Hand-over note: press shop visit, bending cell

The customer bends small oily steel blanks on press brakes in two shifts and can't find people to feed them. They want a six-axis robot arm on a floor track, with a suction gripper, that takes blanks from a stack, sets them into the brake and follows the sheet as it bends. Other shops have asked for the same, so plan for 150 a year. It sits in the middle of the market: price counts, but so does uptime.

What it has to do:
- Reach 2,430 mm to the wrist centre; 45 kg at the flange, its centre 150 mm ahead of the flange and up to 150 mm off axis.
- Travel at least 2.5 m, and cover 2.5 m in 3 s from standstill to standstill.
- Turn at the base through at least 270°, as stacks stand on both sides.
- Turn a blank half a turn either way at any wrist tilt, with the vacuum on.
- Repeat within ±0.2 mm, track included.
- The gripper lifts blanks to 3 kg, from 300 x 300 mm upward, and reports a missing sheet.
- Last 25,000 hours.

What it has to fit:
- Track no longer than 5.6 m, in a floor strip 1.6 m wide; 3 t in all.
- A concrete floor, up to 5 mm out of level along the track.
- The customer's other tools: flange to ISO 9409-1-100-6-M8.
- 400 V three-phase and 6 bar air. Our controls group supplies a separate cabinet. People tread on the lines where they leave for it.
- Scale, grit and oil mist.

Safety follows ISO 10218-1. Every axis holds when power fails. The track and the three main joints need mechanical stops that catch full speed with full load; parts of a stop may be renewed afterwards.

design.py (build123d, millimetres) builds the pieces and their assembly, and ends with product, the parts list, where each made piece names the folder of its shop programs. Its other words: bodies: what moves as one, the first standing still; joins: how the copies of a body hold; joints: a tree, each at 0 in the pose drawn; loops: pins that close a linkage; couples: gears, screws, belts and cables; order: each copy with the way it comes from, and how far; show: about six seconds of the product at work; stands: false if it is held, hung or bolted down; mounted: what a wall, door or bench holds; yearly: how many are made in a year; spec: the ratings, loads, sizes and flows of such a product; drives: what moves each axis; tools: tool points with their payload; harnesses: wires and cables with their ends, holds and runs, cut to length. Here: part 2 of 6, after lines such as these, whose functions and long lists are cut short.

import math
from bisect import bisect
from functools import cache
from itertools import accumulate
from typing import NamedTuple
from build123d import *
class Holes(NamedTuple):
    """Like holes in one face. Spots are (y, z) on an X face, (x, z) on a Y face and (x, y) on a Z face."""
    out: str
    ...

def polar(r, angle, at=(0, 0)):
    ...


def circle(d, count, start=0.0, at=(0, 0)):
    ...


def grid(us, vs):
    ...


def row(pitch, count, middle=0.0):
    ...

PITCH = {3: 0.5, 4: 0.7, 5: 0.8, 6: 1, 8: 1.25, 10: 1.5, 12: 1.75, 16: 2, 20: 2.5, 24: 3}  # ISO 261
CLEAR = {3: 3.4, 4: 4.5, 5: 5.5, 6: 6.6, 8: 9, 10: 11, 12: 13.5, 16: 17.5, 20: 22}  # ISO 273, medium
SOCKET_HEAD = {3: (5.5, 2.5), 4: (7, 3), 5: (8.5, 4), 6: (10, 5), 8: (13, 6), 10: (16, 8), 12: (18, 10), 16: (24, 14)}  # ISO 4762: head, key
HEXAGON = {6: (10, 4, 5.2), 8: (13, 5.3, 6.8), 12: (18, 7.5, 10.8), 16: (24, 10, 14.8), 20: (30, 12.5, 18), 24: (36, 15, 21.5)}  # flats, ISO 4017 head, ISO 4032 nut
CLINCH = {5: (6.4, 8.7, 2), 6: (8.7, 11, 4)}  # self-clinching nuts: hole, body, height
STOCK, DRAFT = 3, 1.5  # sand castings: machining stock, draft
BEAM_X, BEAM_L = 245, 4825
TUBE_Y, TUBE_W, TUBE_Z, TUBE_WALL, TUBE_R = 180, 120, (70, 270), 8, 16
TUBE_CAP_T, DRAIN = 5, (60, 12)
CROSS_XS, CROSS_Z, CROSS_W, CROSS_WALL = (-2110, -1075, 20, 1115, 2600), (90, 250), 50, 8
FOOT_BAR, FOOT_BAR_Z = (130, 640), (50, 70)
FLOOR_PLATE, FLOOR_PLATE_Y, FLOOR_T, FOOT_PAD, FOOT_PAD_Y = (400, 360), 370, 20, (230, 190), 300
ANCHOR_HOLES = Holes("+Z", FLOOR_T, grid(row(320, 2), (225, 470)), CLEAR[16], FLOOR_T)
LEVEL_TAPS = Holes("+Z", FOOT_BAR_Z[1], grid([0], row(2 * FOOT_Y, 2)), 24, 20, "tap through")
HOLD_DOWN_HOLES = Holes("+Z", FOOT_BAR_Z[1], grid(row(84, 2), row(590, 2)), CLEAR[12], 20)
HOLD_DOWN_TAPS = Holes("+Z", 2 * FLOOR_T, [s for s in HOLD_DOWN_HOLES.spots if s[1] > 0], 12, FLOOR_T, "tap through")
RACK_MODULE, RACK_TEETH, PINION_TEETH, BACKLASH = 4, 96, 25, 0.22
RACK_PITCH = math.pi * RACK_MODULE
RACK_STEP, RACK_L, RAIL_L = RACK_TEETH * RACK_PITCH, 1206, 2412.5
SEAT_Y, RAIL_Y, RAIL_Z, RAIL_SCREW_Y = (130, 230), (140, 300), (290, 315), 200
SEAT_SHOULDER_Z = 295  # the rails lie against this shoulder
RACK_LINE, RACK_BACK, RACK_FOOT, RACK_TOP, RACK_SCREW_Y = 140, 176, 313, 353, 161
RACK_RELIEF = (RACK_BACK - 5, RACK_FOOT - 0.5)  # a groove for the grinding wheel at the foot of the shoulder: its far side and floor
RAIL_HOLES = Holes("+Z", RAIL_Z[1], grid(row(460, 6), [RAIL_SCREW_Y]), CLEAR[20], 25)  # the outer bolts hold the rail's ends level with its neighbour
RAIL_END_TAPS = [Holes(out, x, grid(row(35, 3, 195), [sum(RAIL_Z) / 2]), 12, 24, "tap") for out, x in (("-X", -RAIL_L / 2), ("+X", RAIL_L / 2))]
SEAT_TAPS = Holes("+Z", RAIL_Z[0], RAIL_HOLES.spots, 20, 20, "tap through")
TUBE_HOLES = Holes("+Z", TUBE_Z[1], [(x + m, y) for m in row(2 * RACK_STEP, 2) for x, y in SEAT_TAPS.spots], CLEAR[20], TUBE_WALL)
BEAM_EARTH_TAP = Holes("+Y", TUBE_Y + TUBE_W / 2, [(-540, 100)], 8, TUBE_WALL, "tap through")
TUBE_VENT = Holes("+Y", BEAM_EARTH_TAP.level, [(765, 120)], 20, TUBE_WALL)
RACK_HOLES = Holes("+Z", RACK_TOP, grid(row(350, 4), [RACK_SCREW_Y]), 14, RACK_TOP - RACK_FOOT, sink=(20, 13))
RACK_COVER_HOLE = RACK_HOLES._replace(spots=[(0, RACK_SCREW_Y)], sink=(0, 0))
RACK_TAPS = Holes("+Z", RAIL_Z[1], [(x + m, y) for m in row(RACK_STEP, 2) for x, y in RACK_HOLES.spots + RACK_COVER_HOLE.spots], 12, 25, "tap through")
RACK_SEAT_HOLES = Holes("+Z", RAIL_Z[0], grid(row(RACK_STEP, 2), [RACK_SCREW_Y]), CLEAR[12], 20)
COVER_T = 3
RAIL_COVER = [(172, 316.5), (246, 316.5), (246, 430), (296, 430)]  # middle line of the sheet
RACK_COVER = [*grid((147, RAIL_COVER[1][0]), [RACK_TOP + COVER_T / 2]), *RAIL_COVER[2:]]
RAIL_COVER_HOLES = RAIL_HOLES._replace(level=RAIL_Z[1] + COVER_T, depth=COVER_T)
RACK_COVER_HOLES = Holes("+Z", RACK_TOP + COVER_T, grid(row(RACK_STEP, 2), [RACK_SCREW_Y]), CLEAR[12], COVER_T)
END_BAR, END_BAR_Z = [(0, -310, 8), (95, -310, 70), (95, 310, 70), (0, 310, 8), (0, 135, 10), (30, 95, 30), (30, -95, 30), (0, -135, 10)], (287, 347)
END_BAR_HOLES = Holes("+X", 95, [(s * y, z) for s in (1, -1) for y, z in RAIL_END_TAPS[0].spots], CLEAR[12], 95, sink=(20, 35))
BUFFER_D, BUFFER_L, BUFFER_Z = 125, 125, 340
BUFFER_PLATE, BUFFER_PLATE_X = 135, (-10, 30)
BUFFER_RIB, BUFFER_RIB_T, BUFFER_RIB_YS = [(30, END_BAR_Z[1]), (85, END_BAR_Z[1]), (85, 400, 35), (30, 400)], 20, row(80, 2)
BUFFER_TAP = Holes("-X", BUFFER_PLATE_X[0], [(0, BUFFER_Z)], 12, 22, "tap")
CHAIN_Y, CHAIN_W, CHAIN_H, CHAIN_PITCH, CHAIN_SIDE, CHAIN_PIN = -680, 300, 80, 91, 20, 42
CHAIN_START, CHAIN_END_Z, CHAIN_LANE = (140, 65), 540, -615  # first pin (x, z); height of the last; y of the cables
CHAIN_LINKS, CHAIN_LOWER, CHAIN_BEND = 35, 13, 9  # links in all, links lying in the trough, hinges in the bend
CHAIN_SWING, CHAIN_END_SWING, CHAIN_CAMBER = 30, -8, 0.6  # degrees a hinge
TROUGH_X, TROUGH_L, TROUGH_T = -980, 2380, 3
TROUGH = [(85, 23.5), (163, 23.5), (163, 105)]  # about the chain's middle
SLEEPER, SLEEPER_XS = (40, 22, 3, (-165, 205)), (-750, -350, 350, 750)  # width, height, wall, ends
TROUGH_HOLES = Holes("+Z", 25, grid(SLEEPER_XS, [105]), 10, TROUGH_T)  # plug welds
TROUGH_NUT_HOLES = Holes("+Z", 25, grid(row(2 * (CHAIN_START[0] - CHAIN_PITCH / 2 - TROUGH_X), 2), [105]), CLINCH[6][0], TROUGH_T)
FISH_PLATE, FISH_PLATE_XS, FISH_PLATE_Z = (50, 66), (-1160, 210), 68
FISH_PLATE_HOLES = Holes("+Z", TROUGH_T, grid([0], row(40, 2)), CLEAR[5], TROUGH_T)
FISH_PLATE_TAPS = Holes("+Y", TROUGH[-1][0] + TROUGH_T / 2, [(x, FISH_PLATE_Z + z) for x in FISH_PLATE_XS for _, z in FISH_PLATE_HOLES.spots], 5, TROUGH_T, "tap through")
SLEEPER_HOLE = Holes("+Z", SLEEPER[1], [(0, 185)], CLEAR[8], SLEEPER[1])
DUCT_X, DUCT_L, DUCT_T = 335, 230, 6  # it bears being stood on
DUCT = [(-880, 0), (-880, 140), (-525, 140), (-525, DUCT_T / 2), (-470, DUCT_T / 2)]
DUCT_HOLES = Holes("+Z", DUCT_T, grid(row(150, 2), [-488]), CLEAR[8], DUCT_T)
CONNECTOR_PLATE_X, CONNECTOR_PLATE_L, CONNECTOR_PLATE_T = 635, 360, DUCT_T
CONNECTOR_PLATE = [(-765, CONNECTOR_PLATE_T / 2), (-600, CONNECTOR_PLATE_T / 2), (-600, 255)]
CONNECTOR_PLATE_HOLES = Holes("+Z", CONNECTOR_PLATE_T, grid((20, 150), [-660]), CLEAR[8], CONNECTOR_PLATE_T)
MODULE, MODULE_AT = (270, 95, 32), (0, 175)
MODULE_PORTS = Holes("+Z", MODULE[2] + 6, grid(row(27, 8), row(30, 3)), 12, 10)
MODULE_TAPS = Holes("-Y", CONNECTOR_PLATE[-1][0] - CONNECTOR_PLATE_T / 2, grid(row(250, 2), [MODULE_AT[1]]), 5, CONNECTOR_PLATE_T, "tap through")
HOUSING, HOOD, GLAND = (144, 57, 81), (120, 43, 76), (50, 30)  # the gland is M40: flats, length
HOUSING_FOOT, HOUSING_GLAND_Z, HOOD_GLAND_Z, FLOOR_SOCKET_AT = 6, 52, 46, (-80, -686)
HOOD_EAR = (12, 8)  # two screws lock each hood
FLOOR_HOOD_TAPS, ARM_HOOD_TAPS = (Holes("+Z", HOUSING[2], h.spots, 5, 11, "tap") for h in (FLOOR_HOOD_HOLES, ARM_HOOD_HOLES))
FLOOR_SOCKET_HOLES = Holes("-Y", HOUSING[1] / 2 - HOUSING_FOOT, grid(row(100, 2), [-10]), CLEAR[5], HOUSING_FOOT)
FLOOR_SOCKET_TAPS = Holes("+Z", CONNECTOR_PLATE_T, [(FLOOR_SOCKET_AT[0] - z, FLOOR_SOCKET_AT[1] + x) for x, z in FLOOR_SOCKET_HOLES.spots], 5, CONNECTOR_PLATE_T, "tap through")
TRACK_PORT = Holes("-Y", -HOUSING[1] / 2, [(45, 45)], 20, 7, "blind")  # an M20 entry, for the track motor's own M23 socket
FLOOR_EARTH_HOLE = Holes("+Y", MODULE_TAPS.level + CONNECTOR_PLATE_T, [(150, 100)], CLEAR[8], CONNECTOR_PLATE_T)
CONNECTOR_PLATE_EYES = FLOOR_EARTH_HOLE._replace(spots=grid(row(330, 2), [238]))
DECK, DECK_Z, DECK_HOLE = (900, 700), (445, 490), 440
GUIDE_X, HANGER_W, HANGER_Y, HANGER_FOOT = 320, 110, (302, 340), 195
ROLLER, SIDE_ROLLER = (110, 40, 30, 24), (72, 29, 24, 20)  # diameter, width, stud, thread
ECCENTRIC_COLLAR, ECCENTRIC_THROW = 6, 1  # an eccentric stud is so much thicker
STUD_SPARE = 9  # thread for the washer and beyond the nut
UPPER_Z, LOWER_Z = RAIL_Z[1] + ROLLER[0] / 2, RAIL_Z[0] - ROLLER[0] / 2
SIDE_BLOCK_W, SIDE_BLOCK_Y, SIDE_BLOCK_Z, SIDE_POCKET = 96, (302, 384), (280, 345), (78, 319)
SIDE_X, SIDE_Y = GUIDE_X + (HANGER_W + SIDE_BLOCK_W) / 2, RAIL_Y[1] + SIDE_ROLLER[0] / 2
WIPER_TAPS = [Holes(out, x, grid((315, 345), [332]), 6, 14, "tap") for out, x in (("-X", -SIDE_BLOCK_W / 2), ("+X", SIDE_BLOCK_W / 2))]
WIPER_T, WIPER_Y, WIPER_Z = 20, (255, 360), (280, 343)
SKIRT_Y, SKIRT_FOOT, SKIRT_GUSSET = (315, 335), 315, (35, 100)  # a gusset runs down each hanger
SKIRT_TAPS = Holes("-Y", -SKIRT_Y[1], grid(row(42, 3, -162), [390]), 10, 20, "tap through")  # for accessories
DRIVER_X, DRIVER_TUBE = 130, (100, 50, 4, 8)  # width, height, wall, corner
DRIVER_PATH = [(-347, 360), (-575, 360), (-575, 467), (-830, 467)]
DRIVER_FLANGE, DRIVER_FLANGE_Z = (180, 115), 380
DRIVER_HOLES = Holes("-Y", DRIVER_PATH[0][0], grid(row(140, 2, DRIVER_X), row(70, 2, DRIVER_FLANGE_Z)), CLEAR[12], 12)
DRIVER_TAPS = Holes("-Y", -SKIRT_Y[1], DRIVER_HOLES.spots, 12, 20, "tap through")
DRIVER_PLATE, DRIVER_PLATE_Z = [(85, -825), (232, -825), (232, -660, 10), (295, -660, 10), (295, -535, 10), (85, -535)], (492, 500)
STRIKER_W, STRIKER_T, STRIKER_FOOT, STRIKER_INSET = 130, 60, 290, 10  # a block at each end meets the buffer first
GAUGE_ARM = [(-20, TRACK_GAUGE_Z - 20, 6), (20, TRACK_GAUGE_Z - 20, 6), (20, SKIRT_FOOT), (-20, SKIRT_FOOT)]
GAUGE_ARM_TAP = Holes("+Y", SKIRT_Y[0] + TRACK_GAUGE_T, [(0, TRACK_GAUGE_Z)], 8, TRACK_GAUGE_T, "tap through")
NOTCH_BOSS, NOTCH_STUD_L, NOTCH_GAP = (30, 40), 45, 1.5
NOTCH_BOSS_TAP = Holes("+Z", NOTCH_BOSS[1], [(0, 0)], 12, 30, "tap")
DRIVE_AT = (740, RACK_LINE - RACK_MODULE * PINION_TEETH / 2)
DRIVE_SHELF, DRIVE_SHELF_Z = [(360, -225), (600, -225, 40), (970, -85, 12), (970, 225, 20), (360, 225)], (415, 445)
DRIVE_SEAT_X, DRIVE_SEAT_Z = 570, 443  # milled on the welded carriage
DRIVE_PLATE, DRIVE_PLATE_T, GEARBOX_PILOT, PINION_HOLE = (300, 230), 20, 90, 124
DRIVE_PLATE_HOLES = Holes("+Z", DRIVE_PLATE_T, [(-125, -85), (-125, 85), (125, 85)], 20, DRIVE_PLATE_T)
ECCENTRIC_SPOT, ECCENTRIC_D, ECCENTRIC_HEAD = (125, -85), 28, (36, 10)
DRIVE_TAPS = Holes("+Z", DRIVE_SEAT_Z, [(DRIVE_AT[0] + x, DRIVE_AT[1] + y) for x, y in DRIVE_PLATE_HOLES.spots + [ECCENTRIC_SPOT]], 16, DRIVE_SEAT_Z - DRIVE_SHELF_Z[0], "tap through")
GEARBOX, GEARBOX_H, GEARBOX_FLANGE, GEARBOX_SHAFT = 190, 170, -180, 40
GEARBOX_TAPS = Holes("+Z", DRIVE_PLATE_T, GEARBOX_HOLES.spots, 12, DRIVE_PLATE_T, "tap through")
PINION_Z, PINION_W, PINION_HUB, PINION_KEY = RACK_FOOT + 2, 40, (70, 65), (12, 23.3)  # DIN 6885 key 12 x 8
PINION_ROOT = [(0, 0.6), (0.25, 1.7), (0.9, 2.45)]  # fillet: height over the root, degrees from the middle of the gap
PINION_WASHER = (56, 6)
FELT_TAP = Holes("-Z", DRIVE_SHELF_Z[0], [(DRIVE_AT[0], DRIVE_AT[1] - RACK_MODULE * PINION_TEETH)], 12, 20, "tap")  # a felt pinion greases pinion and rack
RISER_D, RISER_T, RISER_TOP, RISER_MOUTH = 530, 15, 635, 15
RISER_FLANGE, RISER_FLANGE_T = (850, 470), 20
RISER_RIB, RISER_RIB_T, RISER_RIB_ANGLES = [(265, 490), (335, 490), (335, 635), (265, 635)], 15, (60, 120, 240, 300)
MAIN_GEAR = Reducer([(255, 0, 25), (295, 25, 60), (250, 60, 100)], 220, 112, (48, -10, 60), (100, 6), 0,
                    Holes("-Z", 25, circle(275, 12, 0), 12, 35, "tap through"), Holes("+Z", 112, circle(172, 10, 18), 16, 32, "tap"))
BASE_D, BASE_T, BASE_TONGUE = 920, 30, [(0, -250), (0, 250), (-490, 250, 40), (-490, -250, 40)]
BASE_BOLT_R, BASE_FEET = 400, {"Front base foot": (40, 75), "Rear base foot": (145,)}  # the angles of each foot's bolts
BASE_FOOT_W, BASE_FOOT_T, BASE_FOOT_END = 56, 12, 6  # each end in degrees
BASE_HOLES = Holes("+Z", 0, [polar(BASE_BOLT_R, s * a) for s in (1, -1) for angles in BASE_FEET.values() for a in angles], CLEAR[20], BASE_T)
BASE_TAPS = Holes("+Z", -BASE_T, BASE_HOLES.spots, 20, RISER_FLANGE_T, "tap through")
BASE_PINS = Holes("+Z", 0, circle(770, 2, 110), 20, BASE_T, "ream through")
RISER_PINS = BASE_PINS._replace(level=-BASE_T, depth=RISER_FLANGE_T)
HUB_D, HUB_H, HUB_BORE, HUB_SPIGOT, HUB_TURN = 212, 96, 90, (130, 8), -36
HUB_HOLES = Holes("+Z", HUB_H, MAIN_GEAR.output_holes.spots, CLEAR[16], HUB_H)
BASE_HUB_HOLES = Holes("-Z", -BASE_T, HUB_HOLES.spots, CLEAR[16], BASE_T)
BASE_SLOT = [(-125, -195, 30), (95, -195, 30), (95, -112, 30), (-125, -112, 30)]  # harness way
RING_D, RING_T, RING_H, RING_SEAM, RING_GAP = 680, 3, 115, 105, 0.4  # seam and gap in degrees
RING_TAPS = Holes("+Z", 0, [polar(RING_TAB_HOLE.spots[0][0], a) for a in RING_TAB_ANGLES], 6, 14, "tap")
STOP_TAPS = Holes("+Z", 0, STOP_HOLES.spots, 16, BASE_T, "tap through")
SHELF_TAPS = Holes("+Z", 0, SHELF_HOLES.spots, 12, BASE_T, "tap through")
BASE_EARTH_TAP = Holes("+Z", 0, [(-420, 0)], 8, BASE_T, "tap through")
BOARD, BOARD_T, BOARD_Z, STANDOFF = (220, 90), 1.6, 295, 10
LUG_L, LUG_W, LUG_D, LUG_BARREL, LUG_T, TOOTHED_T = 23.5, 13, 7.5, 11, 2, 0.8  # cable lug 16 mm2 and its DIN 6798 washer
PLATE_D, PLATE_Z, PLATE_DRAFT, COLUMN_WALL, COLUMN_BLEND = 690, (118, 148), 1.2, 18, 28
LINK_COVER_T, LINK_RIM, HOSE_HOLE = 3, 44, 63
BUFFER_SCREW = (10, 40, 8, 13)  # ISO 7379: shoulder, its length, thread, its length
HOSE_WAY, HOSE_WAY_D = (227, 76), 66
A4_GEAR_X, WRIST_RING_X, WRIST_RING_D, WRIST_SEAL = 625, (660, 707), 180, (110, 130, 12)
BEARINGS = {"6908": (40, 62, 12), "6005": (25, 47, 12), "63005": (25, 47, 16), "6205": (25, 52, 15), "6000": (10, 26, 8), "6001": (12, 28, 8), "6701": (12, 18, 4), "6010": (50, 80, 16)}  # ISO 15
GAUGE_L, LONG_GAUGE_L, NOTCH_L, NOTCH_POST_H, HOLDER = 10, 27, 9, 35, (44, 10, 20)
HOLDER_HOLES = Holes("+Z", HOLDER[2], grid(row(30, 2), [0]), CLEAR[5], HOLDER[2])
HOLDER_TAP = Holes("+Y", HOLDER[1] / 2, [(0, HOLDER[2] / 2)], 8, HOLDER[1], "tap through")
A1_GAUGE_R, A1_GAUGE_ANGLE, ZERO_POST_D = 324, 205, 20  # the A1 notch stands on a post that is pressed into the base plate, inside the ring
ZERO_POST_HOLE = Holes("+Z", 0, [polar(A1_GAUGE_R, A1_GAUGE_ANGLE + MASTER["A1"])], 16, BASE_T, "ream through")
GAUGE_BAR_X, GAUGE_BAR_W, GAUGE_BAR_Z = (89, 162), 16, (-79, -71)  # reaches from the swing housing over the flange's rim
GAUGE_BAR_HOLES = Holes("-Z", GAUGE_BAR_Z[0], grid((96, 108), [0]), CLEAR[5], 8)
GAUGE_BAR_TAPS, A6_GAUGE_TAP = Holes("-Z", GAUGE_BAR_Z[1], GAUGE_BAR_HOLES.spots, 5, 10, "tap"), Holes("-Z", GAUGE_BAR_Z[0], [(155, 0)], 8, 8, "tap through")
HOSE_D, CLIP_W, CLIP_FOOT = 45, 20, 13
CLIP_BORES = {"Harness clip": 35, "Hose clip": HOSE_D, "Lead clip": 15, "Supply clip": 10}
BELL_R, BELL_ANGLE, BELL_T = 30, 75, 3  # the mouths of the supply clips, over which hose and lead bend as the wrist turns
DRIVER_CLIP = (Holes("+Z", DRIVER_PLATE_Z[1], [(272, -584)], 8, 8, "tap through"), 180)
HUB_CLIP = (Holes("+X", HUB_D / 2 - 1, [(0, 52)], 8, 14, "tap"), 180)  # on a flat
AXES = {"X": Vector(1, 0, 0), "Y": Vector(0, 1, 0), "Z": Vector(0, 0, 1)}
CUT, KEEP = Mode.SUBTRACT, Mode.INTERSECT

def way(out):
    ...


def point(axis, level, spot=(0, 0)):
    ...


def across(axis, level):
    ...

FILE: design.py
def outline(corners):
    """A sketch through corners (u, v) or (u, v, radius)."""
    if sum(a[0] * b[1] - a[1] * b[0] for a, b in zip(corners, [*corners[1:], corners[0]])) < 0:
        corners = corners[::-1]
    with BuildSketch(mode=Mode.PRIVATE) as s:
        Polygon(*[c[:2] for c in corners], align=None)
        for c in corners:
            if len(c) > 2:
                fillet(s.vertices().sort_by_distance((*c[:2], 0))[0], c[2])
    return s.sketch


def disc(d, *spots):
    with BuildSketch(mode=Mode.PRIVATE) as s, Locations(*(spots or [(0, 0)])):
        Circle(d / 2)
    return s.sketch


def rect(w, h, *spots, r=0, turn=0):
    with BuildSketch(mode=Mode.PRIVATE) as s, Locations(*(spots or [(0, 0)])):
        RectangleRounded(w, h, r, rotation=turn) if r else Rectangle(w, h, rotation=turn)
    return s.sketch


def between(us, vs, r=0):
    return rect(abs(us[1] - us[0]), abs(vs[1] - vs[0]), (sum(us) / 2, sum(vs) / 2), r=r)


def hexagon(flats):
    return outline(circle(flats / math.cos(math.pi / 6), 6))


def pad(axis, sketch, a, b, mode=Mode.ADD):
    """Extrudes a sketch along an axis from level a to level b."""
    return extrude(across(axis, min(a, b)) * sketch, amount=abs(b - a), dir=AXES[axis], mode=mode)


def turned(axis, profile, at=(0, 0), mode=Mode.ADD, ring=False):
    """Revolves (diameter, level[, radius]) corners about an axis; unless it is a ring, both ends close on the axis."""
    corners = [(c[0] / 2, *c[1:]) for c in profile] + ([] if ring else [(0, profile[-1][1]), (0, profile[0][1])])
    radial = AXES["Z" if axis != "Z" else "X"]
    plane = Plane(point(axis, 0, at), x_dir=radial, z_dir=radial.cross(AXES[axis]))
    return revolve(plane * outline(corners), Axis(plane.origin, AXES[axis]), mode=mode)


def stepped(steps):
    """The profile of (diameter, from, to) steps."""
    return [(d, level) for d, a, b in steps for level in (a, b)]


def led_in(profile, size=0.5, bore=False):
    """The profile with a lead-in chamfer at each end."""
    (d0, a), (d1, b) = profile[0], profile[-1]
    step, wide = math.copysign(size, b - a), 2 * size * (1 if bore else -1)
    return [(d0 + wide, a), (d0, a + step), *profile[1:-1], (d1, b - step), (d1 + wide, b)]


def boss(axis, w, h, at, root, top, turn=0):
    """A cast boss with round ends, w by h at its top, drafted toward its root."""
    grow = 2 * abs(top - root) * math.tan(math.radians(2 * DRAFT))
    loft([across(axis, level) * rect(w + g, h + g, at, r=(min(w, h) + g) / 2 - 1, turn=turn) for level, g in ((root, grow), (top, 0))], ruled=True)


def runner(w, t):
    """The section (y, z) of a runner, w wide in the parting and t thick across it."""
    return outline([(0, -w / 2), (t / 2, 0.1 * t - w / 2), (t / 2, w / 2 - 0.1 * t), (0, w / 2), (-t / 2, w / 2 - 0.1 * t), (-t / 2, 0.1 * t - w / 2)])


def roof(out, level, slope=DRAFT, reach=900):
    """Cuts off what lies beyond a face that is drafted both ways from the parting y = 0."""
    s = 1 if out[0] == "+" else -1
    fall = level - s * reach * math.tan(math.radians(slope))
    corners = [(-reach, fall), (0, level), (reach, fall), (reach, level + s * reach), (-reach, level + s * reach)]
    pad(*(("X", outline(corners)) if out[1] == "Z" else ("Z", outline([c[::-1] for c in corners]))), -reach, reach, CUT)


class Seat(NamedTuple):
    """A machined round face or bore in a casting, from the level where the cut begins down to its floor."""
    name: str
    out: str
    at: tuple
    d: float
    start: float
    floor: float
    fit: bool = False  # H7, with a lead-in
    cored: float = 0  # the opening that is there before


def machine(seats):
    for s in seats:
        down = math.copysign(0.8, s.floor - s.start)
        turned(s.out[1], [(s.d + 1.6, s.start), (s.d, s.start + down), (s.d, s.floor)] if s.fit else [(s.d, s.start), (s.d, s.floor)], s.at, CUT)


def drill(*patterns):
    """Threads are plain at their major diameter; a blind one is drilled three pitches deeper."""
    tools = []
    for h in patterns:
        steps = [(h.sink[0], 0, -h.sink[1])] * bool(h.sink[1]) + [(h.d, -h.sink[1], -h.depth)]
        if h.kind == "tap":
            steps.append((h.d - PITCH[h.d], -h.depth, -h.depth - 3 * PITCH[h.d]))
        if h.kind == "ream":
            steps.append((h.d - 0.2, -h.depth, -h.depth - 1))
        tool = turned("Z", stepped(steps), mode=Mode.PRIVATE)
        tools += [Plane(point(h.out, h.level, spot), z_dir=way(h.out)).location * tool for spot in h.spots]
    add(tools, mode=CUT)


def folded(line, t):
    """The section of a sheet of thickness t along a middle line; its inner bend radius is 1.5 t."""
    ways = [(Vector(b) - Vector(a)).normalized() for a, b in zip(line, line[1:])]
    sides = []
    for side in (1, -1):
        corners = []
        for p, a, b in zip(line, [ways[0], *ways], [*ways, ways[-1]]):
            q = Vector(p) + Vector(-a.Y - b.Y, a.X + b.X) * (side * t / 2 / (1 + a.dot(b)))
            turn = a.cross(b).Z * side
            corners.append((q.X, q.Y, t * (1.5 if turn > 0 else 2.5)) if abs(turn) > 1e-6 else (q.X, q.Y))
        sides += corners[::side]
    return outline(sides)


# ---- Sculpted bodies
def section(x, z0, z1, far, near, n_far, n_near, mid, slope):
    """Two half superellipses across x that meet on the parting y = mid and lean in from it by the draft."""
    z, half, edges = (z0 + z1) / 2, (z1 - z0) / 2, []
    for high, power in ((far - mid, n_far), (near - mid, n_near)):
        lean = min(slope * abs(high), 0.6 * half)
        turns = [k * math.pi / 400 for k in range(401)]
        rise = [abs(math.sin(t)) ** (2 / power) if 0 < k < 400 else 0 for k, t in enumerate(turns)]
        fine = [(x, mid + high * r, z + (half - lean * r) * math.copysign(abs(math.cos(t)) ** (2 / power), math.cos(t))) for t, r in zip(turns, rise)]
        run = [0, *accumulate(math.dist(a, b) for a, b in zip(fine, fine[1:]))]
        spots = [(bisect(run, s := run[-1] * k / 12) - 1, s) for k in range(1, 12)]
        points = [Vector(fine[0]), *(Vector(fine[i]) + (Vector(fine[i + 1]) - Vector(fine[i])) * ((s - run[i]) / (run[i + 1] - run[i])) for i, s in spots), Vector(fine[-1])]
        chords = [(b - a).normalized() for a, b in zip(points, points[1:])]
        gentle = [Vector([2 * p * q / (p + q) if p * q > 0 else 0 for p, q in zip(a, b)]) for a, b in zip(chords, chords[1:])]
        ways = [w.normalized() * (run[-1] / 12) for w in (Vector(0, high, -lean), *gentle, Vector(0, -high, -lean))]
        edges.append(Edge.make_spline(points, ways, parameters=list(range(13)), scale=False))
    return Wire(edges)


def rounded(r, depth, how, mid):
    """Rows that close an end over depth: a dome, a barrel about y, or flat with an edge of that radius."""
    x, z0, z1, far, near, *n = r
    z, out = (z0 + z1) / 2, []
    for f in (0.12, 0.2, 0.3, 0.4, 0.5, 0.6, 0.7, 0.8, 0.87, 0.93, 0.97, 0.99, 1):
        fz, fy = {"dome": (f, f), "barrel": (f, 1 - 0.3 * (1 - f) ** 4), "flat": (1, 1)}[how]
        edge = abs(depth) * (1 - f) * (how == "flat")
        out.append((x + depth * (1 - math.sqrt(1 - f * f)), z + (z0 - z) * fz + edge, z + (z1 - z) * fz - edge, mid + (far - mid) * fy + edge, mid + (near - mid) * fy - edge, *n))
    return out


def even(rows):
    """Rows at even steps, on curves through the given ones that never overshoot them."""
    steps = [math.hypot(b[0] - a[0], max(abs(v - u) for u, v in zip(a[1:5], b[1:5]))) for a, b in zip(rows, rows[1:])]
    rates = [[(v - u) / h for u, v in zip(a, b)] for a, b, h in zip(rows, rows[1:], steps)]
    slopes = [rates[0], *([2 * p * q / (p + q) if p * q > 0 else 0 for p, q in zip(a, b)] for a, b in zip(rates, rates[1:])), rates[-1]]
    out, count = [], min(max(round(sum(steps) / 15), 16), 36)
    for i in range(count):
        s, k = i * sum(steps) / (count - 1), 0
        while k < len(steps) - 1 and s > steps[k]:
            s, k = s - steps[k], k + 1
        t, h = s / steps[k], steps[k]
        out.append([(1 + 2 * t) * (1 - t) ** 2 * a + t * (1 - t) ** 2 * h * p + t * t * (3 - 2 * t) * b + t * t * (t - 1) * h * q for a, b, p, q in zip(rows[k], rows[k + 1], slopes[k], slopes[k + 1])])
    return out


def flank_slope(rows, k, i):
    before, after = rows[max(k - 1, 0)], rows[min(k + 1, len(rows) - 1)]
    return (after[i] - before[i]) / (after[0] - before[0])


def stations(rows, wall=0, start=None, end=None, mid=0):
    """The sections of a body."""
    rows = [(*r[:5], *r[5]) for r in rows]
    rows = [(r[0], *(r[i] + wall * math.hypot(1, flank_slope(rows, k, i)) * (1 if i % 2 else -1) for i in range(1, 5)), *r[5:]) for k, r in enumerate(rows)]
    for s, how in ((1, start), (-1, end)):
        if how:
            first, *rest = rows[::s]
            rows = (rounded((first[0] + s * wall, *first[1:]), s * (how[0] - wall), how[1], mid) + rest)[::s]
    return even(rows)


def body(rows, wall=0, start=None, end=None, mid=0):
    """A smooth solid through rows; with a wall, the room inside it. start and end close it: (depth, "dome", "barrel" or "flat")."""
    rows = stations(rows, wall, start, end, mid)
    steep = [min(math.hypot(1, max(abs(flank_slope(rows, k, 1)), abs(flank_slope(rows, k, 2)))), 4) for k in range(len(rows))]
    return Solid.make_loft([section(*r, mid, math.tan(math.radians(DRAFT)) * s) for r, s in zip(rows, steep)])


def blend(rows, level):
    """A cove between a body's upright flanks and the drafted plate that it stands on. Rows: x, far and near y, radius."""
    sections = []
    for x, far, near, r in rows:
        coves = [[Vector(x, *polar(r, 270 - s * a, (y + s * (r - 0.5), level + r - 0.5 - abs(y + s * r) * math.tan(math.radians(PLATE_DRAFT))))) for a in (2, 45, 88)] for y, s in ((far, -1), (near, 1))]
        (a, _, b), (c, _, d) = coves
        sections.append(Wire([*[Edge.make_three_point_arc(*cove) for cove in coves], Edge.make_line(a, c), Edge.make_line(b, d)]))
    return Solid.make_loft(sections)


# ---- Standard parts
def shank(d, length):
    return [(0.88 * d, -length), (d, 0.06 * d - length), (d, 0)]


@cache
def make_cap_screw(d, length):
    head, key = SOCKET_HEAD[d]
    with BuildPart() as p:
        turned("Z", [*shank(d, length), (head, 0), (head, 0.9 * d), (head - 0.2 * d, d)])
        pad("Z", hexagon(key), 0.45 * d, d, CUT)
    return p.part


@cache
def make_bolt(d, length):
    with BuildPart() as p:
        turned("Z", shank(d, length))
        pad("Z", hexagon(HEXAGON[d][0]), 0, HEXAGON[d][1])
    return p.part


@cache
def make_nut(d):
    with BuildPart() as p:
        pad("Z", hexagon(HEXAGON[d][0]) - disc(d), 0, HEXAGON[d][2])
    return p.part


def make_clinch_nut(d):
    hole, outside, height = CLINCH[d]
    with BuildPart() as p:
        turned("Z", [(d, -0.9), *stepped([(hole, -0.9, 0), (outside, 0, height)]), (d, height)], ring=True)
    return p.part


def make_ring(bore, d, length):
    with BuildPart() as p:
        pad("Z", disc(d) - disc(bore), 0, length)
    return p.part


def make_buffer_screw():
    d, length, thread, thread_l = BUFFER_SCREW
    with BuildPart() as p:
        turned("Z", [*shank(thread, thread_l), (d, 0), (d, length), (16, length), (16, length + 6.4), (14.8, length + 7)])
        pad("Z", hexagon(5), length + 2.8, length + 7, CUT)
    return p.part


def make_set_screw():
    with BuildPart() as p:
        turned("Z", shank(5, 6))
        pad("Z", hexagon(2.5), -2.3, 0, CUT)
    return p.part


def make_dowel(d=8, length=16):
    with BuildPart() as p:
        turned("Z", led_in([(d, 0), (d, length)], d / 10))
    return p.part


def make_base_dowel():
    """Its shank is s6, for the riser flange, and its head g6."""
    with BuildPart() as p:
        turned("Z", led_in(stepped([(BASE_PINS.d + 0.04, 0, RISER_FLANGE_T - 1), (BASE_PINS.d - 0.015, RISER_FLANGE_T - 1, 45)]), 2))
    return p.part


def make_screw_plug(vent=0):
    with BuildPart() as p:
        turned("Z", shank(12, 9))
        pad("Z", hexagon(6), -5, 0, CUT)
        if vent:
            pad("Z", disc(vent), -9, 0, CUT)
    return p.part


def make_anchor(d, grip):
    # only what a chemical anchor shows above the floor
    flats, _, nut = HEXAGON[d]
    with BuildPart() as p:
        turned("Z", stepped([(d, -grip, 0), (1.9 * d, 0, 0.2 * d), (d, 0.2 * d, 1.7 * d)]))
        pad("Z", hexagon(flats), 0.2 * d, 0.2 * d + nut)
    return p.part


def make_bearing_ring(name, outer):
    bore, d, width = BEARINGS[name]
    race = bore + 0.3 * (d - bore) + 0.04 * outer
    track = stepped([(race, 0, 0.3 * width), (race + 2, 0.3 * width, 0.7 * width), (race, 0.7 * width, width)])
    with BuildPart() as p:
        turned("Z", track + led_in([(d if outer else bore, width), (d if outer else bore, 0)], 0.3, not outer), ring=True)
    return p.part


def make_needle_bearing(bore, d, width):
    """A drawn cup comes oversize, and its seat presses it to size."""
    return make_ring(bore + 0.03, d + 0.03, width)


def make_lip_seal(bore, d, width):
    """Its lip lies toward the oil, at +z."""
    wall = (d - bore) / 2
    with BuildPart() as p:
        turned("Z", [(d - 0.4, 0), (d + 0.2, 0.2 * width), (d + 0.2, width), (d - 0.5 * wall, width), (d - 0.5 * wall, 0.3 * width), (bore + wall, 0.3 * width),
                     (bore + 0.7 * wall, 0.9 * width), (bore - 0.3, 0.7 * width), (bore + 0.3 * wall, 0)], ring=True)
    return p.part


def make_shaft_seal():
    bore, d, width = WRIST_SEAL
    with BuildPart() as p:
        turned("Z", [(d - 0.7, 0), (d + 0.3, 1.5), (d + 0.3, width), (bore + 3, width), (bore - 1, 4), (bore + 1, 2), (bore + 6, 2), (bore + 7, width - 3), (d - 5, width - 3), (d - 5, 0)], ring=True)
    return p.part


def make_end_cap(d, width):
    with BuildPart() as p:
        turned("Z", [(d - 0.7, -width), (d + 0.4, 1.5 - width), (d + 0.4, 0)])
        pad("Z", disc(d - 5), -width, -2.5, CUT)
    return p.part


def make_buffer(d, length, thread, stud, grooves=0):
    waists = [(d - 10 * (k == 0), z + 5 * k) for z in row(length / (grooves + 1), grooves, length / 2) for k in (-1, 0, 1)]
    with BuildPart() as p:
        turned("Z", [*shank(thread, stud), (d, 0), *waists, (d, length, d / 12)])
    return p.part


def make_plug(hole, rim, depth, sheet=0, height=5):
    """In a sheet, it catches with a barb."""
    with BuildPart() as p:
        turned("Z", [(hole - 1, -depth), *([(hole + 0.8, -sheet - 0.4), (hole, -sheet)] if sheet else [(hole, 0.5 - depth)]), (hole, 0), (rim, 0), (rim, height, 2)])
        pad("Z", disc(hole - 5), -depth, 2, CUT)
    return p.part


def clip_eye(bore):
    return bore / 2 + CLIP_FOOT, bore / 2 + 3


def make_clip(bore):
    eye = clip_eye(bore)
    with BuildPart() as p:
        pad("X", disc(bore + 6, eye) + between((-10, eye[0]), (0, 4)) - disc(bore, eye), -CLIP_W / 2, CLIP_W / 2)
        pad("Z", disc(CLEAR[8]), 0, 4, CUT)
    return p.part


def make_bell_clip(bore):
    """A clip that flares at both ends; the flares are open toward the face that it is screwed to."""
    eye = clip_eye(bore)
    centre = (0, eye[0] + bore / 2 + BELL_R)
    fan = outline([centre, *[polar(2 * BELL_R, a, centre) for a in row(BELL_ANGLE, 3, -90)]])
    flare = fan & (disc(2 * BELL_R, centre) - disc(2 * (BELL_R - BELL_T), centre))
    with BuildPart() as p:
        revolve(across("Z", eye[1]) * flare, Axis((0, *eye), AXES["X"]))
        split(bisect_by=across("Z", 4))
        pad("X", between((-10, eye[0] + bore), (0, 4)) - disc(bore, eye), -CLIP_W / 2, CLIP_W / 2)
        pad("Z", disc(CLEAR[8]), 0, 4, CUT)
    return p.part


def make_cable_lug():
    with BuildPart() as p:
        pad("Z", disc(LUG_W) + between((0, LUG_L - LUG_BARREL + 1), row(LUG_D, 2)) - disc(8.4), 0, LUG_T)
        pad("X", disc(LUG_D - 0.2, (0, LUG_D / 2)), LUG_L - LUG_BARREL, LUG_L)
    return p.part


def make_toothed_washer():
    with BuildPart() as p:
        pad("Z", outline([polar(7.5 - k % 2, 15 * k) for k in range(24)]) - disc(8.4), 0, TOOTHED_T)
    return p.part


def make_hose_grommet():
    with BuildPart() as p:
        turned("Z", [*stepped([(HOSE_HOLE + 3, -LINK_COVER_T - 4, -LINK_COVER_T), (HOSE_HOLE, -LINK_COVER_T, 0), (HOSE_HOLE + 12, 0, 8)]), (HOSE_D, 8, 4), (HOSE_D, -LINK_COVER_T - 4, 4)], ring=True)
    return p.part


def make_hose_sleeve():
    with BuildPart() as p:
        turned("Z", [*led_in([(HOSE_WAY_D + 2, -8), (HOSE_WAY_D + 2, 8)], 2), (HOSE_D, 8, 4), (HOSE_D, -8, 4)], ring=True)
    return p.part


def make_breather():
    with BuildPart() as p:
        turned("Z", [*shank(8, 8), (22, 0), (22, 4), (12, 4), (12, 24, 2)])
        pad("Z", rect(50, 24, r=3), 4, 14)
        pad("Z", disc(3), -8, 20, CUT)
        pad("X", disc(2, (0, 18)), -6, 6, CUT)
    return p.part


def make_gauge_cartridge(length):
    with BuildPart() as p:
        turned("Z", [*shank(8, length), (10, 0), (10, 12, 1.5)])
        pad("Z", hexagon(11), 0, 5)
    return p.part


def cut_notch(level):
    pad("X", outline([(-1.5, level), (1.5, level), (0, level - 1.5)]), -12, 12, CUT)


def make_notch_pin(height=0):
    with BuildPart() as p:
        turned("Z", shank(6, NOTCH_L))
        if height:
            pad("Z", hexagon(10), 0, height)
        cut_notch(height)
    return p.part


def make_gauge_holder():
    with BuildPart() as p:
        pad("Z", rect(*HOLDER[:2]), 0, HOLDER[2])
        drill(HOLDER_HOLES, HOLDER_TAP)
    return p.part


def make_gauge_bar():
    with BuildPart() as p:
        pad("Z", between(GAUGE_BAR_X, row(GAUGE_BAR_W, 2)), *GAUGE_BAR_Z)
        drill(GAUGE_BAR_HOLES, A6_GAUGE_TAP)
    return p.part


def make_standoff():
    with BuildPart() as p:
        turned("Z", shank(3, 5))
        pad("Z", hexagon(5.5), 0, STANDOFF)
        pad("Z", disc(3), STANDOFF - 6, STANDOFF, CUT)
    return p.part

# ---- Beam
def make_beam_tube():
    with BuildPart() as p:
        height, middle = TUBE_Z[1] - TUBE_Z[0], (TUBE_Y, sum(TUBE_Z) / 2)
        pad("X", rect(TUBE_W, height, middle, r=TUBE_R) - rect(TUBE_W - 2 * TUBE_WALL, height - 2 * TUBE_WALL, middle, r=TUBE_R - TUBE_WALL), -BEAM_L / 2, BEAM_L / 2)
        drill(TUBE_HOLES, TUBE_VENT, BEAM_EARTH_TAP)
    return p.part


def make_tube_cap():
    height = TUBE_Z[1] - TUBE_Z[0]
    with BuildPart() as p:
        pad("Z", rect(TUBE_W - 4, height - 4, r=TUBE_R - 2) - rect(*DRAIN, (0, TUBE_WALL + (DRAIN[1] - height) / 2 + 1), r=4), 0, TUBE_CAP_T)
    return p.part


def make_cross_member():
    with BuildPart() as p:
        pad("Y", between((0, CROSS_W), CROSS_Z) - between((CROSS_WALL, CROSS_W), (CROSS_Z[0] + CROSS_WALL, CROSS_Z[1] - CROSS_WALL)), TUBE_W / 2 - TUBE_Y, TUBE_Y - TUBE_W / 2)
    return p.part


def make_foot_bar():
    with BuildPart() as p:
        pad("Z", rect(*FOOT_BAR, r=6), *FOOT_BAR_Z)
        drill(LEVEL_TAPS, HOLD_DOWN_HOLES)
    return p.part


def make_floor_plate():
    with BuildPart() as p:
        pad("Z", rect(*FLOOR_PLATE, (0, FLOOR_PLATE_Y), r=6), 0, FLOOR_T)
        drill(ANCHOR_HOLES)
    return p.part


def make_foot_pad():
    with BuildPart() as p:
        pad("Z", rect(*FOOT_PAD, (0, FOOT_PAD_Y), r=6), FLOOR_T, 2 * FLOOR_T)
        drill(HOLD_DOWN_TAPS)
    return p.part


def make_rail_seat(*more):
    """Its face and shoulder are milled on the welded beam."""
    with BuildPart() as p:
        pad("X", between(SEAT_Y, (TUBE_Z[1], SEAT_SHOULDER_Z)) - between(RAIL_Y, RAIL_Z), -RAIL_L / 2, RAIL_L / 2)
        drill(SEAT_TAPS, *more)
    return p.part


def make_rack_rail_seat():
    return make_rail_seat(RACK_SEAT_HOLES)


def make_rail(*more):
    with BuildPart() as p:
        pad("X", between(RAIL_Y, RAIL_Z), -RAIL_L / 2, RAIL_L / 2)
        drill(RAIL_HOLES, *RAIL_END_TAPS, *more)
    return p.part


def make_rack_rail():
    with BuildPart() as p:
        add(make_rail(RACK_TAPS))
        pad("X", between((RAIL_Y[0], RACK_BACK), (RACK_FOOT, RACK_TOP)) + between((RACK_RELIEF[0], RACK_BACK), (RACK_RELIEF[1], RACK_TOP)), -RAIL_L / 2, RAIL_L / 2, CUT)
    return p.part


def make_rack():
    flank = math.tan(math.radians(20))
    tip, root = RACK_LINE - RACK_MODULE, RACK_LINE + 1.25 * RACK_MODULE
    gap = [(s * (RACK_PITCH / 4 - (y - RACK_LINE) * flank), y) for s, y in ((-1, tip), (-1, root), (1, root), (1, tip))]
    teeth = [(x + u, y) for x in row(RACK_PITCH, RACK_TEETH + 1) for u, y in gap if abs(x + u) < RACK_L / 2]
    with BuildPart() as p:
        pad("Z", outline([(-RACK_L / 2, root), *teeth, (RACK_L / 2, root), (RACK_L / 2, RACK_BACK), (-RACK_L / 2, RACK_BACK)]), RACK_FOOT, RACK_TOP)
        drill(RACK_HOLES, RACK_COVER_HOLE)
    return p.part


def make_rail_cover():
    with BuildPart() as p:
        pad("X", folded(RAIL_COVER, COVER_T), -RAIL_L / 2, RAIL_L / 2)
        drill(RAIL_COVER_HOLES)
    return p.part


def make_rack_cover():
    with BuildPart() as p:
        pad("X", folded(RACK_COVER, COVER_T), -RAIL_L / 2, RAIL_L / 2)
        drill(RACK_COVER_HOLES)
    return p.part


def make_end_bar():
    with BuildPart() as p:
        pad("Z", outline(END_BAR), *END_BAR_Z)
        drill(END_BAR_HOLES)
    return p.part


def make_buffer_plate():
    with BuildPart() as p:
        pad("X", rect(BUFFER_PLATE, BUFFER_PLATE, (0, BUFFER_Z), r=20), *BUFFER_PLATE_X)
        drill(BUFFER_TAP)
    return p.part


def make_buffer_rib():
    with BuildPart() as p:
        pad("Y", outline(BUFFER_RIB), *row(BUFFER_RIB_T, 2))
    return p.part


# ---- Energy chain and floor connection
def chain_end_holes(side):
    return Holes("+Z" if side < 0 else "-Z", side * (CHAIN_H / 2 - 10), grid([CHAIN_PITCH / 2], row(210, 2)), CLEAR[6], 10)


def make_chain_link(bars=False, end=0, pivot=False):
    """Two cranked side plates with stops, blind eyes at the origin and pins one pitch on; every other link has crossbars."""
    r, half, middle, lap = CHAIN_H / 2, CHAIN_W / 2, CHAIN_W / 2 - CHAIN_SIDE / 2, CHAIN_H - 10
    eye, pin = (0, 0), (CHAIN_PITCH, 0)
    straight, bent, back = (r * math.sin(math.radians(abs(a))) + 0.05 for a in (0, CHAIN_SWING, CHAIN_END_SWING * pivot))
    with BuildPart() as p:
        pad("Y", disc(lap, eye) + outline([(0, -r), (CHAIN_PITCH - bent, -r), (CHAIN_PITCH - bent, 0), (CHAIN_PITCH - straight, 0), (CHAIN_PITCH - straight, r), (back - straight, r), *[(0, 0)] * pivot]) - disc(lap + 1, pin), middle, half)
        pad("Y", disc(CHAIN_PIN + 0.3, eye), middle, half - 2, CUT)
        pad("Y", disc(lap, pin) + outline([(CHAIN_PITCH, -r), (bent, -r), (bent, 0), (back, 0), (back, r), (CHAIN_PITCH, r)]) - disc(lap + 1, eye), half - CHAIN_SIDE, middle)
        pad("Y", disc(CHAIN_H + 1, pin), middle - 0.3, middle, CUT)
        pad("Y", disc(CHAIN_PIN, pin), middle - 1, half - 3)
        if end < 0:  # the square nose of the end bracket
            pad("Y", between((CHAIN_PITCH - r, CHAIN_PITCH + r), (-r, r)), half - CHAIN_SIDE, half)
            pad("Y", disc(12, *grid([CHAIN_PITCH + r - 18], row(44, 2))), half - CHAIN_SIDE, half, CUT)
        mirror(about=Plane.XZ)
        for s in (1, -1) if bars else ():
            pad("Y", rect(50 if end else 26, 10, (CHAIN_PITCH / 2, s * (r - 5))), CHAIN_SIDE + 1 - half, half - CHAIN_SIDE - 1)
            pad("Y", rect(20, 10, (CHAIN_PITCH / 2, s * (r - 5))), CHAIN_SIDE - half, half - CHAIN_SIDE)
        if end > 0:  # strain relief
            pad("X", rect(50, CHAIN_H - 20, (CHAIN_LANE - CHAIN_Y, 0)) - disc(CLIP_BORES["Harness clip"], (CHAIN_LANE - CHAIN_Y, -10)), *row(CLIP_W, 2, CHAIN_PITCH / 2))
        if end:
            holes = chain_end_holes(end)
            drill(holes, holes._replace(level=-end * r, d=14))
    return p.part


def make_trough_side():
    with BuildPart() as p:
        pad("X", folded(TROUGH, TROUGH_T), -TROUGH_L / 2, TROUGH_L / 2)
        drill(TROUGH_HOLES, TROUGH_NUT_HOLES, FISH_PLATE_TAPS)
    return p.part


def make_fish_plate():
    with BuildPart() as p:
        pad("Z", rect(*FISH_PLATE, r=4), 0, TROUGH_T)
        drill(FISH_PLATE_HOLES)
    return p.part


def make_sleeper():
    w, h, wall, ends = SLEEPER
    with BuildPart() as p:
        pad("Y", rect(w, h, (0, h / 2), r=2 * wall) - rect(w - 2 * wall, h - 2 * wall, (0, h / 2), r=wall), *ends)
        drill(SLEEPER_HOLE)
    return p.part


def make_cable_duct():
    with BuildPart() as p:
        pad("X", folded(DUCT, DUCT_T), -DUCT_L / 2, DUCT_L / 2)
        drill(DUCT_HOLES)
    return p.part


def make_connector_plate():
    with BuildPart() as p:
        pad("X", folded(CONNECTOR_PLATE, CONNECTOR_PLATE_T), -CONNECTOR_PLATE_L / 2, CONNECTOR_PLATE_L / 2)
        drill(MODULE_TAPS, FLOOR_SOCKET_TAPS, CONNECTOR_PLATE_HOLES, CONNECTOR_PLATE_EYES, FLOOR_EARTH_HOLE)
    return p.part


def make_fieldbus_module():
    w, h, t = MODULE
    with BuildPart() as p:
        pad("Z", rect(w, h, r=5), 0, 6)
        pad("Z", rect(w - 36, h, r=5), 6, t)
        pad("Z", disc(17, *MODULE_PORTS.spots), t, MODULE_PORTS.level)
        drill(MODULE_PORTS)
        pad("Z", disc(CLEAR[5], *[(x, 0) for x, _ in MODULE_TAPS.spots]), 0, 6, CUT)
    return p.part


def ears(holes):
    return rect(*[2 * size + HOOD_EAR[0] for size in holes.spots[-1]], r=3)


def add_gland(axis, at, level):
    flats, length = GLAND
    pad(axis, Pos(*at) * hexagon(flats), level, level + length - 8)
    turned(axis, [(flats - 2, level), (flats - 2, level + length, 4)], at)


def make_floor_socket():
    length, width, height = HOUSING
    with BuildPart() as p:
        pad("Z", rect(length, width, r=5), 0, height)
        pad("Y", rect(HOOD[0], 40, r=3), FLOOR_SOCKET_HOLES.level, width / 2)
        drill(FLOOR_SOCKET_HOLES, FLOOR_HOOD_TAPS, TRACK_PORT)
    return p.part


def make_hood(holes, side_entry=False):
    length, width, height = HOOD
    with BuildPart() as p:
        pad("Z", rect(length, width, r=5), 0, height)
        fillet(p.edges().group_by(Axis.Z)[-1], 4)
        add_gland(*(("X", (0, HOOD_GLAND_Z), length / 2) if side_entry else ("Z", (0, 0), height)))
        pad("Z", ears(holes), 0, holes.level)
        drill(holes)
    return p.part


# ---- Carriage
def make_deck():
    with BuildPart() as p:
        pad("Z", rect(*DECK, r=20) - disc(DECK_HOLE), *DECK_Z)
    return p.part


HANGER_BORES = [Seat("upper stud", "+Y", (0, UPPER_Z), ROLLER[2], HANGER_Y[1], HANGER_Y[0] - 1, True),
                Seat("lower stud", "+Y", (ECCENTRIC_THROW, LOWER_Z), ROLLER[2] + ECCENTRIC_COLLAR, HANGER_Y[1], HANGER_Y[0] - 1, True)]
HANGER = [(-HANGER_W / 2, HANGER_FOOT, 12), (HANGER_W / 2, HANGER_FOOT, 12), (HANGER_W / 2, DECK_Z[0]), (-HANGER_W / 2, DECK_Z[0])]


def make_hanger():
    with BuildPart() as p:
        pad("Y", outline(HANGER), *HANGER_Y)
        machine(HANGER_BORES)
    return p.part


def side_bore(eccentric):
    return Seat("stud", "-Z", (ECCENTRIC_THROW * eccentric, SIDE_Y), SIDE_ROLLER[2] + ECCENTRIC_COLLAR * eccentric, SIDE_POCKET[1], SIDE_BLOCK_Z[1] + 1, True)


def side_pocket():
    d = SIDE_POCKET[0]
    return disc(d, (0, SIDE_Y)) + between((-d / 2, d / 2), (SIDE_Y - 0.7 * d, SIDE_Y))


def make_side_block(eccentric=False):
    with BuildPart() as p:
        pad("X", between(SIDE_BLOCK_Y, SIDE_BLOCK_Z), -SIDE_BLOCK_W / 2, SIDE_BLOCK_W / 2)
        pad("Z", side_pocket(), SIDE_BLOCK_Z[0], SIDE_POCKET[1], CUT)
        machine([side_bore(eccentric)])
        drill(*WIPER_TAPS)
    return p.part


def make_eccentric_side_block():
    return make_side_block(True)


def roller_race(size, play):
    _, width, stud, _ = size
    return stepped([(stud + 18 + play, 0, 6 + play), (stud + 10 + play, 6 + play, width - 2 - play), (stud + 18 + play, width - 2 - play, width + 2)])


def make_roller_stud(size, grip, eccentric):
    _, width, stud, thread = size
    length = grip + HEXAGON[thread][2] + STUD_SPARE
    with BuildPart() as p:
        turned("Z", [*shank(thread, length), *roller_race(size, 0)])
        turned("Z", led_in([(stud + ECCENTRIC_COLLAR * eccentric, 1 - grip), (stud + ECCENTRIC_COLLAR * eccentric, 1)]), (ECCENTRIC_THROW * eccentric, 0))
        pad("Z", hexagon(thread / 2), -length, 6 - length, CUT)
    return p.part


def make_roller_ring(size):
    with BuildPart() as p:
        turned("Z", led_in([(size[0], 2), (size[0], size[1] + 2)], 1))
        turned("Z", roller_race(size, 0.06), mode=CUT)
    return p.part


WIPER_AT = (sum(y for y, _ in WIPER_TAPS[0].spots) / 2, WIPER_TAPS[0].spots[0][1])


def make_wiper(hand):
    """An oiled felt in a U-shaped case round the rail's three running faces."""
    local = lambda ys, zs: ([hand * (y - WIPER_AT[0]) for y in ys], [z - WIPER_AT[1] for z in zs])
    with BuildPart() as p:
        pad("Z", between(*local(WIPER_Y, WIPER_Z), 3) - between(*local((RAIL_Y[0], RAIL_Y[1] + 0.1), (RAIL_Z[0] - 0.1, RAIL_Z[1] + 0.1))), 0, WIPER_T)
        turned("Z", [(36, WIPER_T), (36, WIPER_T + 50, 4)], (4 * hand, -28))
        pad("Z", disc(CLEAR[6], *[(y - WIPER_AT[0], 0) for y, _ in WIPER_TAPS[0].spots]), 0, WIPER_T, CUT)
    return p.part


def make_skirt(*holes):
    half, (wide, deep) = GUIDE_X - HANGER_W / 2, SKIRT_GUSSET
    side = [(half - wide, SKIRT_FOOT, 15), (half - 12, SKIRT_FOOT - deep), (half, SKIRT_FOOT - deep), (half, DECK_Z[0])]
    with BuildPart() as p:
        pad("Y", outline(side + [(-x, z, *r) for x, z, *r in side[::-1]]), -SKIRT_Y[1], -SKIRT_Y[0])
        if holes:
            drill(*holes)
    return p.part


def make_driver_skirt():
    return make_skirt(DRIVER_TAPS, SKIRT_TAPS)


def make_striker():
    with BuildPart() as p:
        pad("Z", rect(STRIKER_T, STRIKER_W), STRIKER_FOOT, DECK_Z[0])
    return p.part


def make_gauge_arm():
    with BuildPart() as p:
        pad("Y", outline(GAUGE_ARM), SKIRT_Y[0], GAUGE_ARM_TAP.level)
        drill(GAUGE_ARM_TAP)
    return p.part


def make_notch_boss():
    with BuildPart() as p:
        pad("Z", disc(NOTCH_BOSS[0]), 0, NOTCH_BOSS[1])
        drill(NOTCH_BOSS_TAP)
    return p.part


def make_notch_stud():
    with BuildPart() as p:
        add(make_bolt(NOTCH_BOSS_TAP.d, NOTCH_STUD_L))
        cut_notch(HEXAGON[NOTCH_BOSS_TAP.d][1])
    return p.part


def make_driver_flange():
    with BuildPart() as p:
        pad("Y", rect(*DRIVER_FLANGE, (DRIVER_X, DRIVER_FLANGE_Z), r=8), DRIVER_PATH[0][0], -SKIRT_Y[1])
        drill(DRIVER_HOLES)
    return p.part


DRIVER_MITRES = [(0, -45), (45, 45), (-45, 0)]


def make_driver_tube(k):
    """One leg of the chain driver, along y from the origin, with its mitres."""
    w, h, wall, r = DRIVER_TUBE
    length, (a, b) = math.dist(*DRIVER_PATH[k:k + 2]), [h * math.tan(math.radians(m)) for m in DRIVER_MITRES[k]]
    with BuildPart() as p:
        pad("Y", rect(w, h, r=r) - rect(w - 2 * wall, h - 2 * wall, r=r - wall), -h, length + h)
        pad("X", outline([(-a, -h), (length - b, -h), (length + b, h), (a, h)]), -w, w, KEEP)
    return p.part


def chain_run(lifted=0):
    """The pins (x, z) and the links' headings, once the carriage has lifted so many more links out of the trough."""
    def lay(turn):
        headings = [180 - turn * min(max(k - CHAIN_LOWER + lifted + 1, 0), CHAIN_BEND) - CHAIN_CAMBER * max(k - CHAIN_LOWER - CHAIN_BEND + 1, 0) for k in range(CHAIN_LINKS - 2)] + [0, 0]
        return list(accumulate(headings, lambda at, heading: polar(CHAIN_PITCH, heading, at), initial=CHAIN_START)), headings

    return min((lay(19.7 + k / 5000) for k in range(2500)), key=lambda run: abs(run[0][-1][1] - CHAIN_END_Z))


CHAIN_PINS, CHAIN_HEADINGS = chain_run()
DRIVER_PLATE_TAPS = Holes("+Z", DRIVER_PLATE_Z[1], [(round(CHAIN_PINS[-2][0] + x, 1), CHAIN_Y + y) for x, y in chain_end_holes(-1).spots], 6, 8, "tap through")


def make_driver_plate():
    with BuildPart() as p:
        pad("Z", outline(DRIVER_PLATE), *DRIVER_PLATE_Z)
        drill(DRIVER_PLATE_TAPS, DRIVER_CLIP[0])
    return p.part


def make_drive_shelf():
    with BuildPart() as p:
        pad("Z", outline(DRIVE_SHELF) - disc(PINION_HOLE, DRIVE_AT), *DRIVE_SHELF_Z)
        pad("Z", between((DRIVE_SEAT_X, DRIVE_SHELF[2][0]), row(DECK[1], 2)), DRIVE_SEAT_Z, DRIVE_SHELF_Z[1], CUT)
        drill(DRIVE_TAPS, FELT_TAP)
    return p.part


ECCENTRIC_AT = (ECCENTRIC_SPOT[0] - 2 * ECCENTRIC_THROW, ECCENTRIC_SPOT[1])
DRIVE_PLATE_BORES = [Seat("gearbox pilot", "+Z", (0, 0), GEARBOX_PILOT, DRIVE_PLATE_T, -1, True, GEARBOX_PILOT - 4), Seat("eccentric", "+Z", ECCENTRIC_AT, ECCENTRIC_D, DRIVE_PLATE_T, -1, True, ECCENTRIC_D - 4)]


def make_drive_plate():
    with BuildPart() as p:
        pad("Z", rect(*DRIVE_PLATE, r=8), 0, DRIVE_PLATE_T)
        machine(DRIVE_PLATE_BORES)
        drill(DRIVE_PLATE_HOLES, GEARBOX_TAPS)
    return p.part


ECCENTRIC_BODY = [(ECCENTRIC_D - 1.04, -18), (ECCENTRIC_D - 0.04, -17.5), (ECCENTRIC_D - 0.04, 0)]
ECCENTRIC_HOLE = Holes("+Z", ECCENTRIC_HEAD[1], [(2 * ECCENTRIC_THROW, 0)], 16.5, 28)


def make_eccentric():
    with BuildPart() as p:
        turned("Z", ECCENTRIC_BODY)
        pad("Z", hexagon(ECCENTRIC_HEAD[0]), 0, ECCENTRIC_HEAD[1])
        drill(ECCENTRIC_HOLE)
    return p.part


def involute(module, teeth, thinner, steps=4):
    """(radius, half the tooth's angle) from root to tip, at a pressure angle of 20 degrees."""
    pitch = module * teeth / 2
    base = pitch * math.cos(math.radians(20))
    roll = lambda r: math.tan(a := math.acos(min(base / r, 1))) - a
    radii = [pitch + module * (2.25 * k / steps - 1.25) for k in range(steps + 1)]
    return [(r, math.degrees((math.pi * module / 2 - thinner) / (2 * pitch) + roll(pitch) - roll(r))) for r in radii]


PINION_BLANK = [(RACK_MODULE * (PINION_TEETH + 2), 0), (RACK_MODULE * (PINION_TEETH + 2), PINION_W), (PINION_HUB[0], PINION_W), PINION_HUB]


def pinion_teeth():
    pitch = RACK_MODULE * PINION_TEETH / 2
    flank = [(pitch - 1.25 * RACK_MODULE + rise, 180 / PINION_TEETH - gap) for rise, gap in PINION_ROOT]
    flank += involute(RACK_MODULE, PINION_TEETH, BACKLASH, 9)[2:]
    with BuildSketch(mode=Mode.PRIVATE) as s:
        with BuildLine():
            for k in range(PINION_TEETH):
                rise, fall, following = ([polar(r, 360 * n / PINION_TEETH + side * a) for r, a in flank] for n, side in ((k, -1), (k, 1), (k + 1, -1)))
                Spline(*rise)
                Line(rise[-1], fall[-1])
                Spline(*fall)
                Line(fall[0], following[0])
        make_face()
    return s.sketch


FELT_Z, FELT_AXLE = (PINION_Z + 2, PINION_Z + PINION_W - 2), 12


def make_felt_pinion():
    with BuildPart() as p:
        pad("Z", pinion_teeth() - disc(FELT_AXLE + 0.1), *FELT_Z)
    return p.part


def make_lubricator():
    """A grease cartridge that feeds the felt pinion through its axle."""
    low, high, top = FELT_Z[0] - 0.1, FELT_Z[1] + 0.1, FELT_TAP.level
    with BuildPart() as p:
        turned("Z", led_in(stepped([(30, low - 4, low), (FELT_AXLE, low, high), (60, high, top), (FELT_TAP.d, top, top + 16)])))
    return p.part


def make_pinion():
    with BuildPart() as p:
        pad("Z", pinion_teeth(), 0, PINION_W)
        pad("Z", disc(PINION_HUB[0]), PINION_W, PINION_HUB[1])
        turned("Z", led_in([(GEARBOX_SHAFT, 0), (GEARBOX_SHAFT, PINION_HUB[1])], 1, True), mode=CUT)
        pad("Z", between((0, PINION_KEY[1]), row(PINION_KEY[0], 2)), 0, PINION_HUB[1], CUT)
    return p.part


def make_pinion_washer():
    with BuildPart() as p:
        pad("Z", disc(PINION_WASHER[0]) - disc(CLEAR[12]), -PINION_WASHER[1], 0)
    return p.part


def sector(d, t, start, end):
    """A rolled strip of that outer diameter between two angles."""
    with BuildSketch(mode=Mode.PRIVATE) as s:
        with BuildLine():
            outer, inner = CenterArc((0, 0), d / 2, start, end - start), CenterArc((0, 0), d / 2 - t, start, end - start)
            Line(outer @ 0, inner @ 0)
            Line(outer @ 1, inner @ 1)
        make_face()
    return s.sketch


def make_riser_shell():
    with BuildPart() as p:
        pad("Z", sector(RISER_D, RISER_T, RISER_MOUTH, 360 - RISER_MOUTH), DECK_Z[1], RISER_TOP)  # open toward the junction box
    return p.part


def make_riser_rib():
    with BuildPart() as p:
        pad("Y", outline(RISER_RIB), -RISER_RIB_T / 2, RISER_RIB_T / 2)
    return p.part


def make_riser_flange():
    with BuildPart() as p:
        pad("Z", disc(RISER_FLANGE[0]) - disc(RISER_FLANGE[1]), -BASE_T - RISER_FLANGE_T, -BASE_T)
        drill(BASE_TAPS, RISER_PINS)
    return p.part


# ---- Base
BASE_PILOT = Seat("hub pilot", "+Z", (0, 0), HUB_SPIGOT[0], 0, -HUB_SPIGOT[1] - 2, True, HUB_SPIGOT[0] - 10)
BASE_TAP_PATTERNS = [RING_TAPS, STOP_TAPS, SHELF_TAPS, BASE_EARTH_TAP]

def base_outline():
    return disc(BASE_D) + outline(BASE_TONGUE) - outline(BASE_SLOT) - disc(BASE_PILOT.cored)


def make_base_plate():
    with BuildPart() as p:
        pad("Z", base_outline(), -BASE_T, 0)
        machine([BASE_PILOT])
        drill(BASE_HOLES, BASE_PINS, ZERO_POST_HOLE, BASE_HUB_HOLES, *BASE_TAP_PATTERNS)
    return p.part


def make_base_foot(name):
    angles = BASE_FEET[name]
    span = angles[-1] - angles[0]
    with BuildPart() as p:
        pad("Z", sector(2 * BASE_BOLT_R + BASE_FOOT_W, BASE_FOOT_W, *row(span + 2 * BASE_FOOT_END, 2)), 0, BASE_FOOT_T)
        fillet(p.edges().filter_by(Axis.Z), 12)
        pad("Z", disc(BASE_HOLES.d, *[polar(BASE_BOLT_R, a) for a in row(span, len(angles))]), 0, BASE_FOOT_T, CUT)
    return p.part


HUB_OUTSIDE = led_in(stepped([(HUB_SPIGOT[0] - 0.12, -HUB_SPIGOT[1], 0), (HUB_D, 0, HUB_H)]), 1)
HUB_INSIDE = led_in(stepped([(HUB_BORE, -HUB_SPIGOT[1], HUB_H - 8), (MAIN_GEAR.pilot[0], HUB_H - 8, HUB_H)]), 1, True)


def make_base_hub():
    with BuildPart() as p:
        turned("Z", HUB_OUTSIDE + HUB_INSIDE[::-1], ring=True)
        pad("X", rect(HUB_D, 3 * HUB_H), HUB_CLIP[0].level, HUB_D, CUT)
        drill(HUB_HOLES, HUB_CLIP[0])
    return p.part


ZERO_POST_OUTSIDE = led_in(stepped([(ZERO_POST_HOLE.d + 0.035, 5 - BASE_T, 0), (ZERO_POST_D, 0, RING_H)]), 1)  # spigot s6
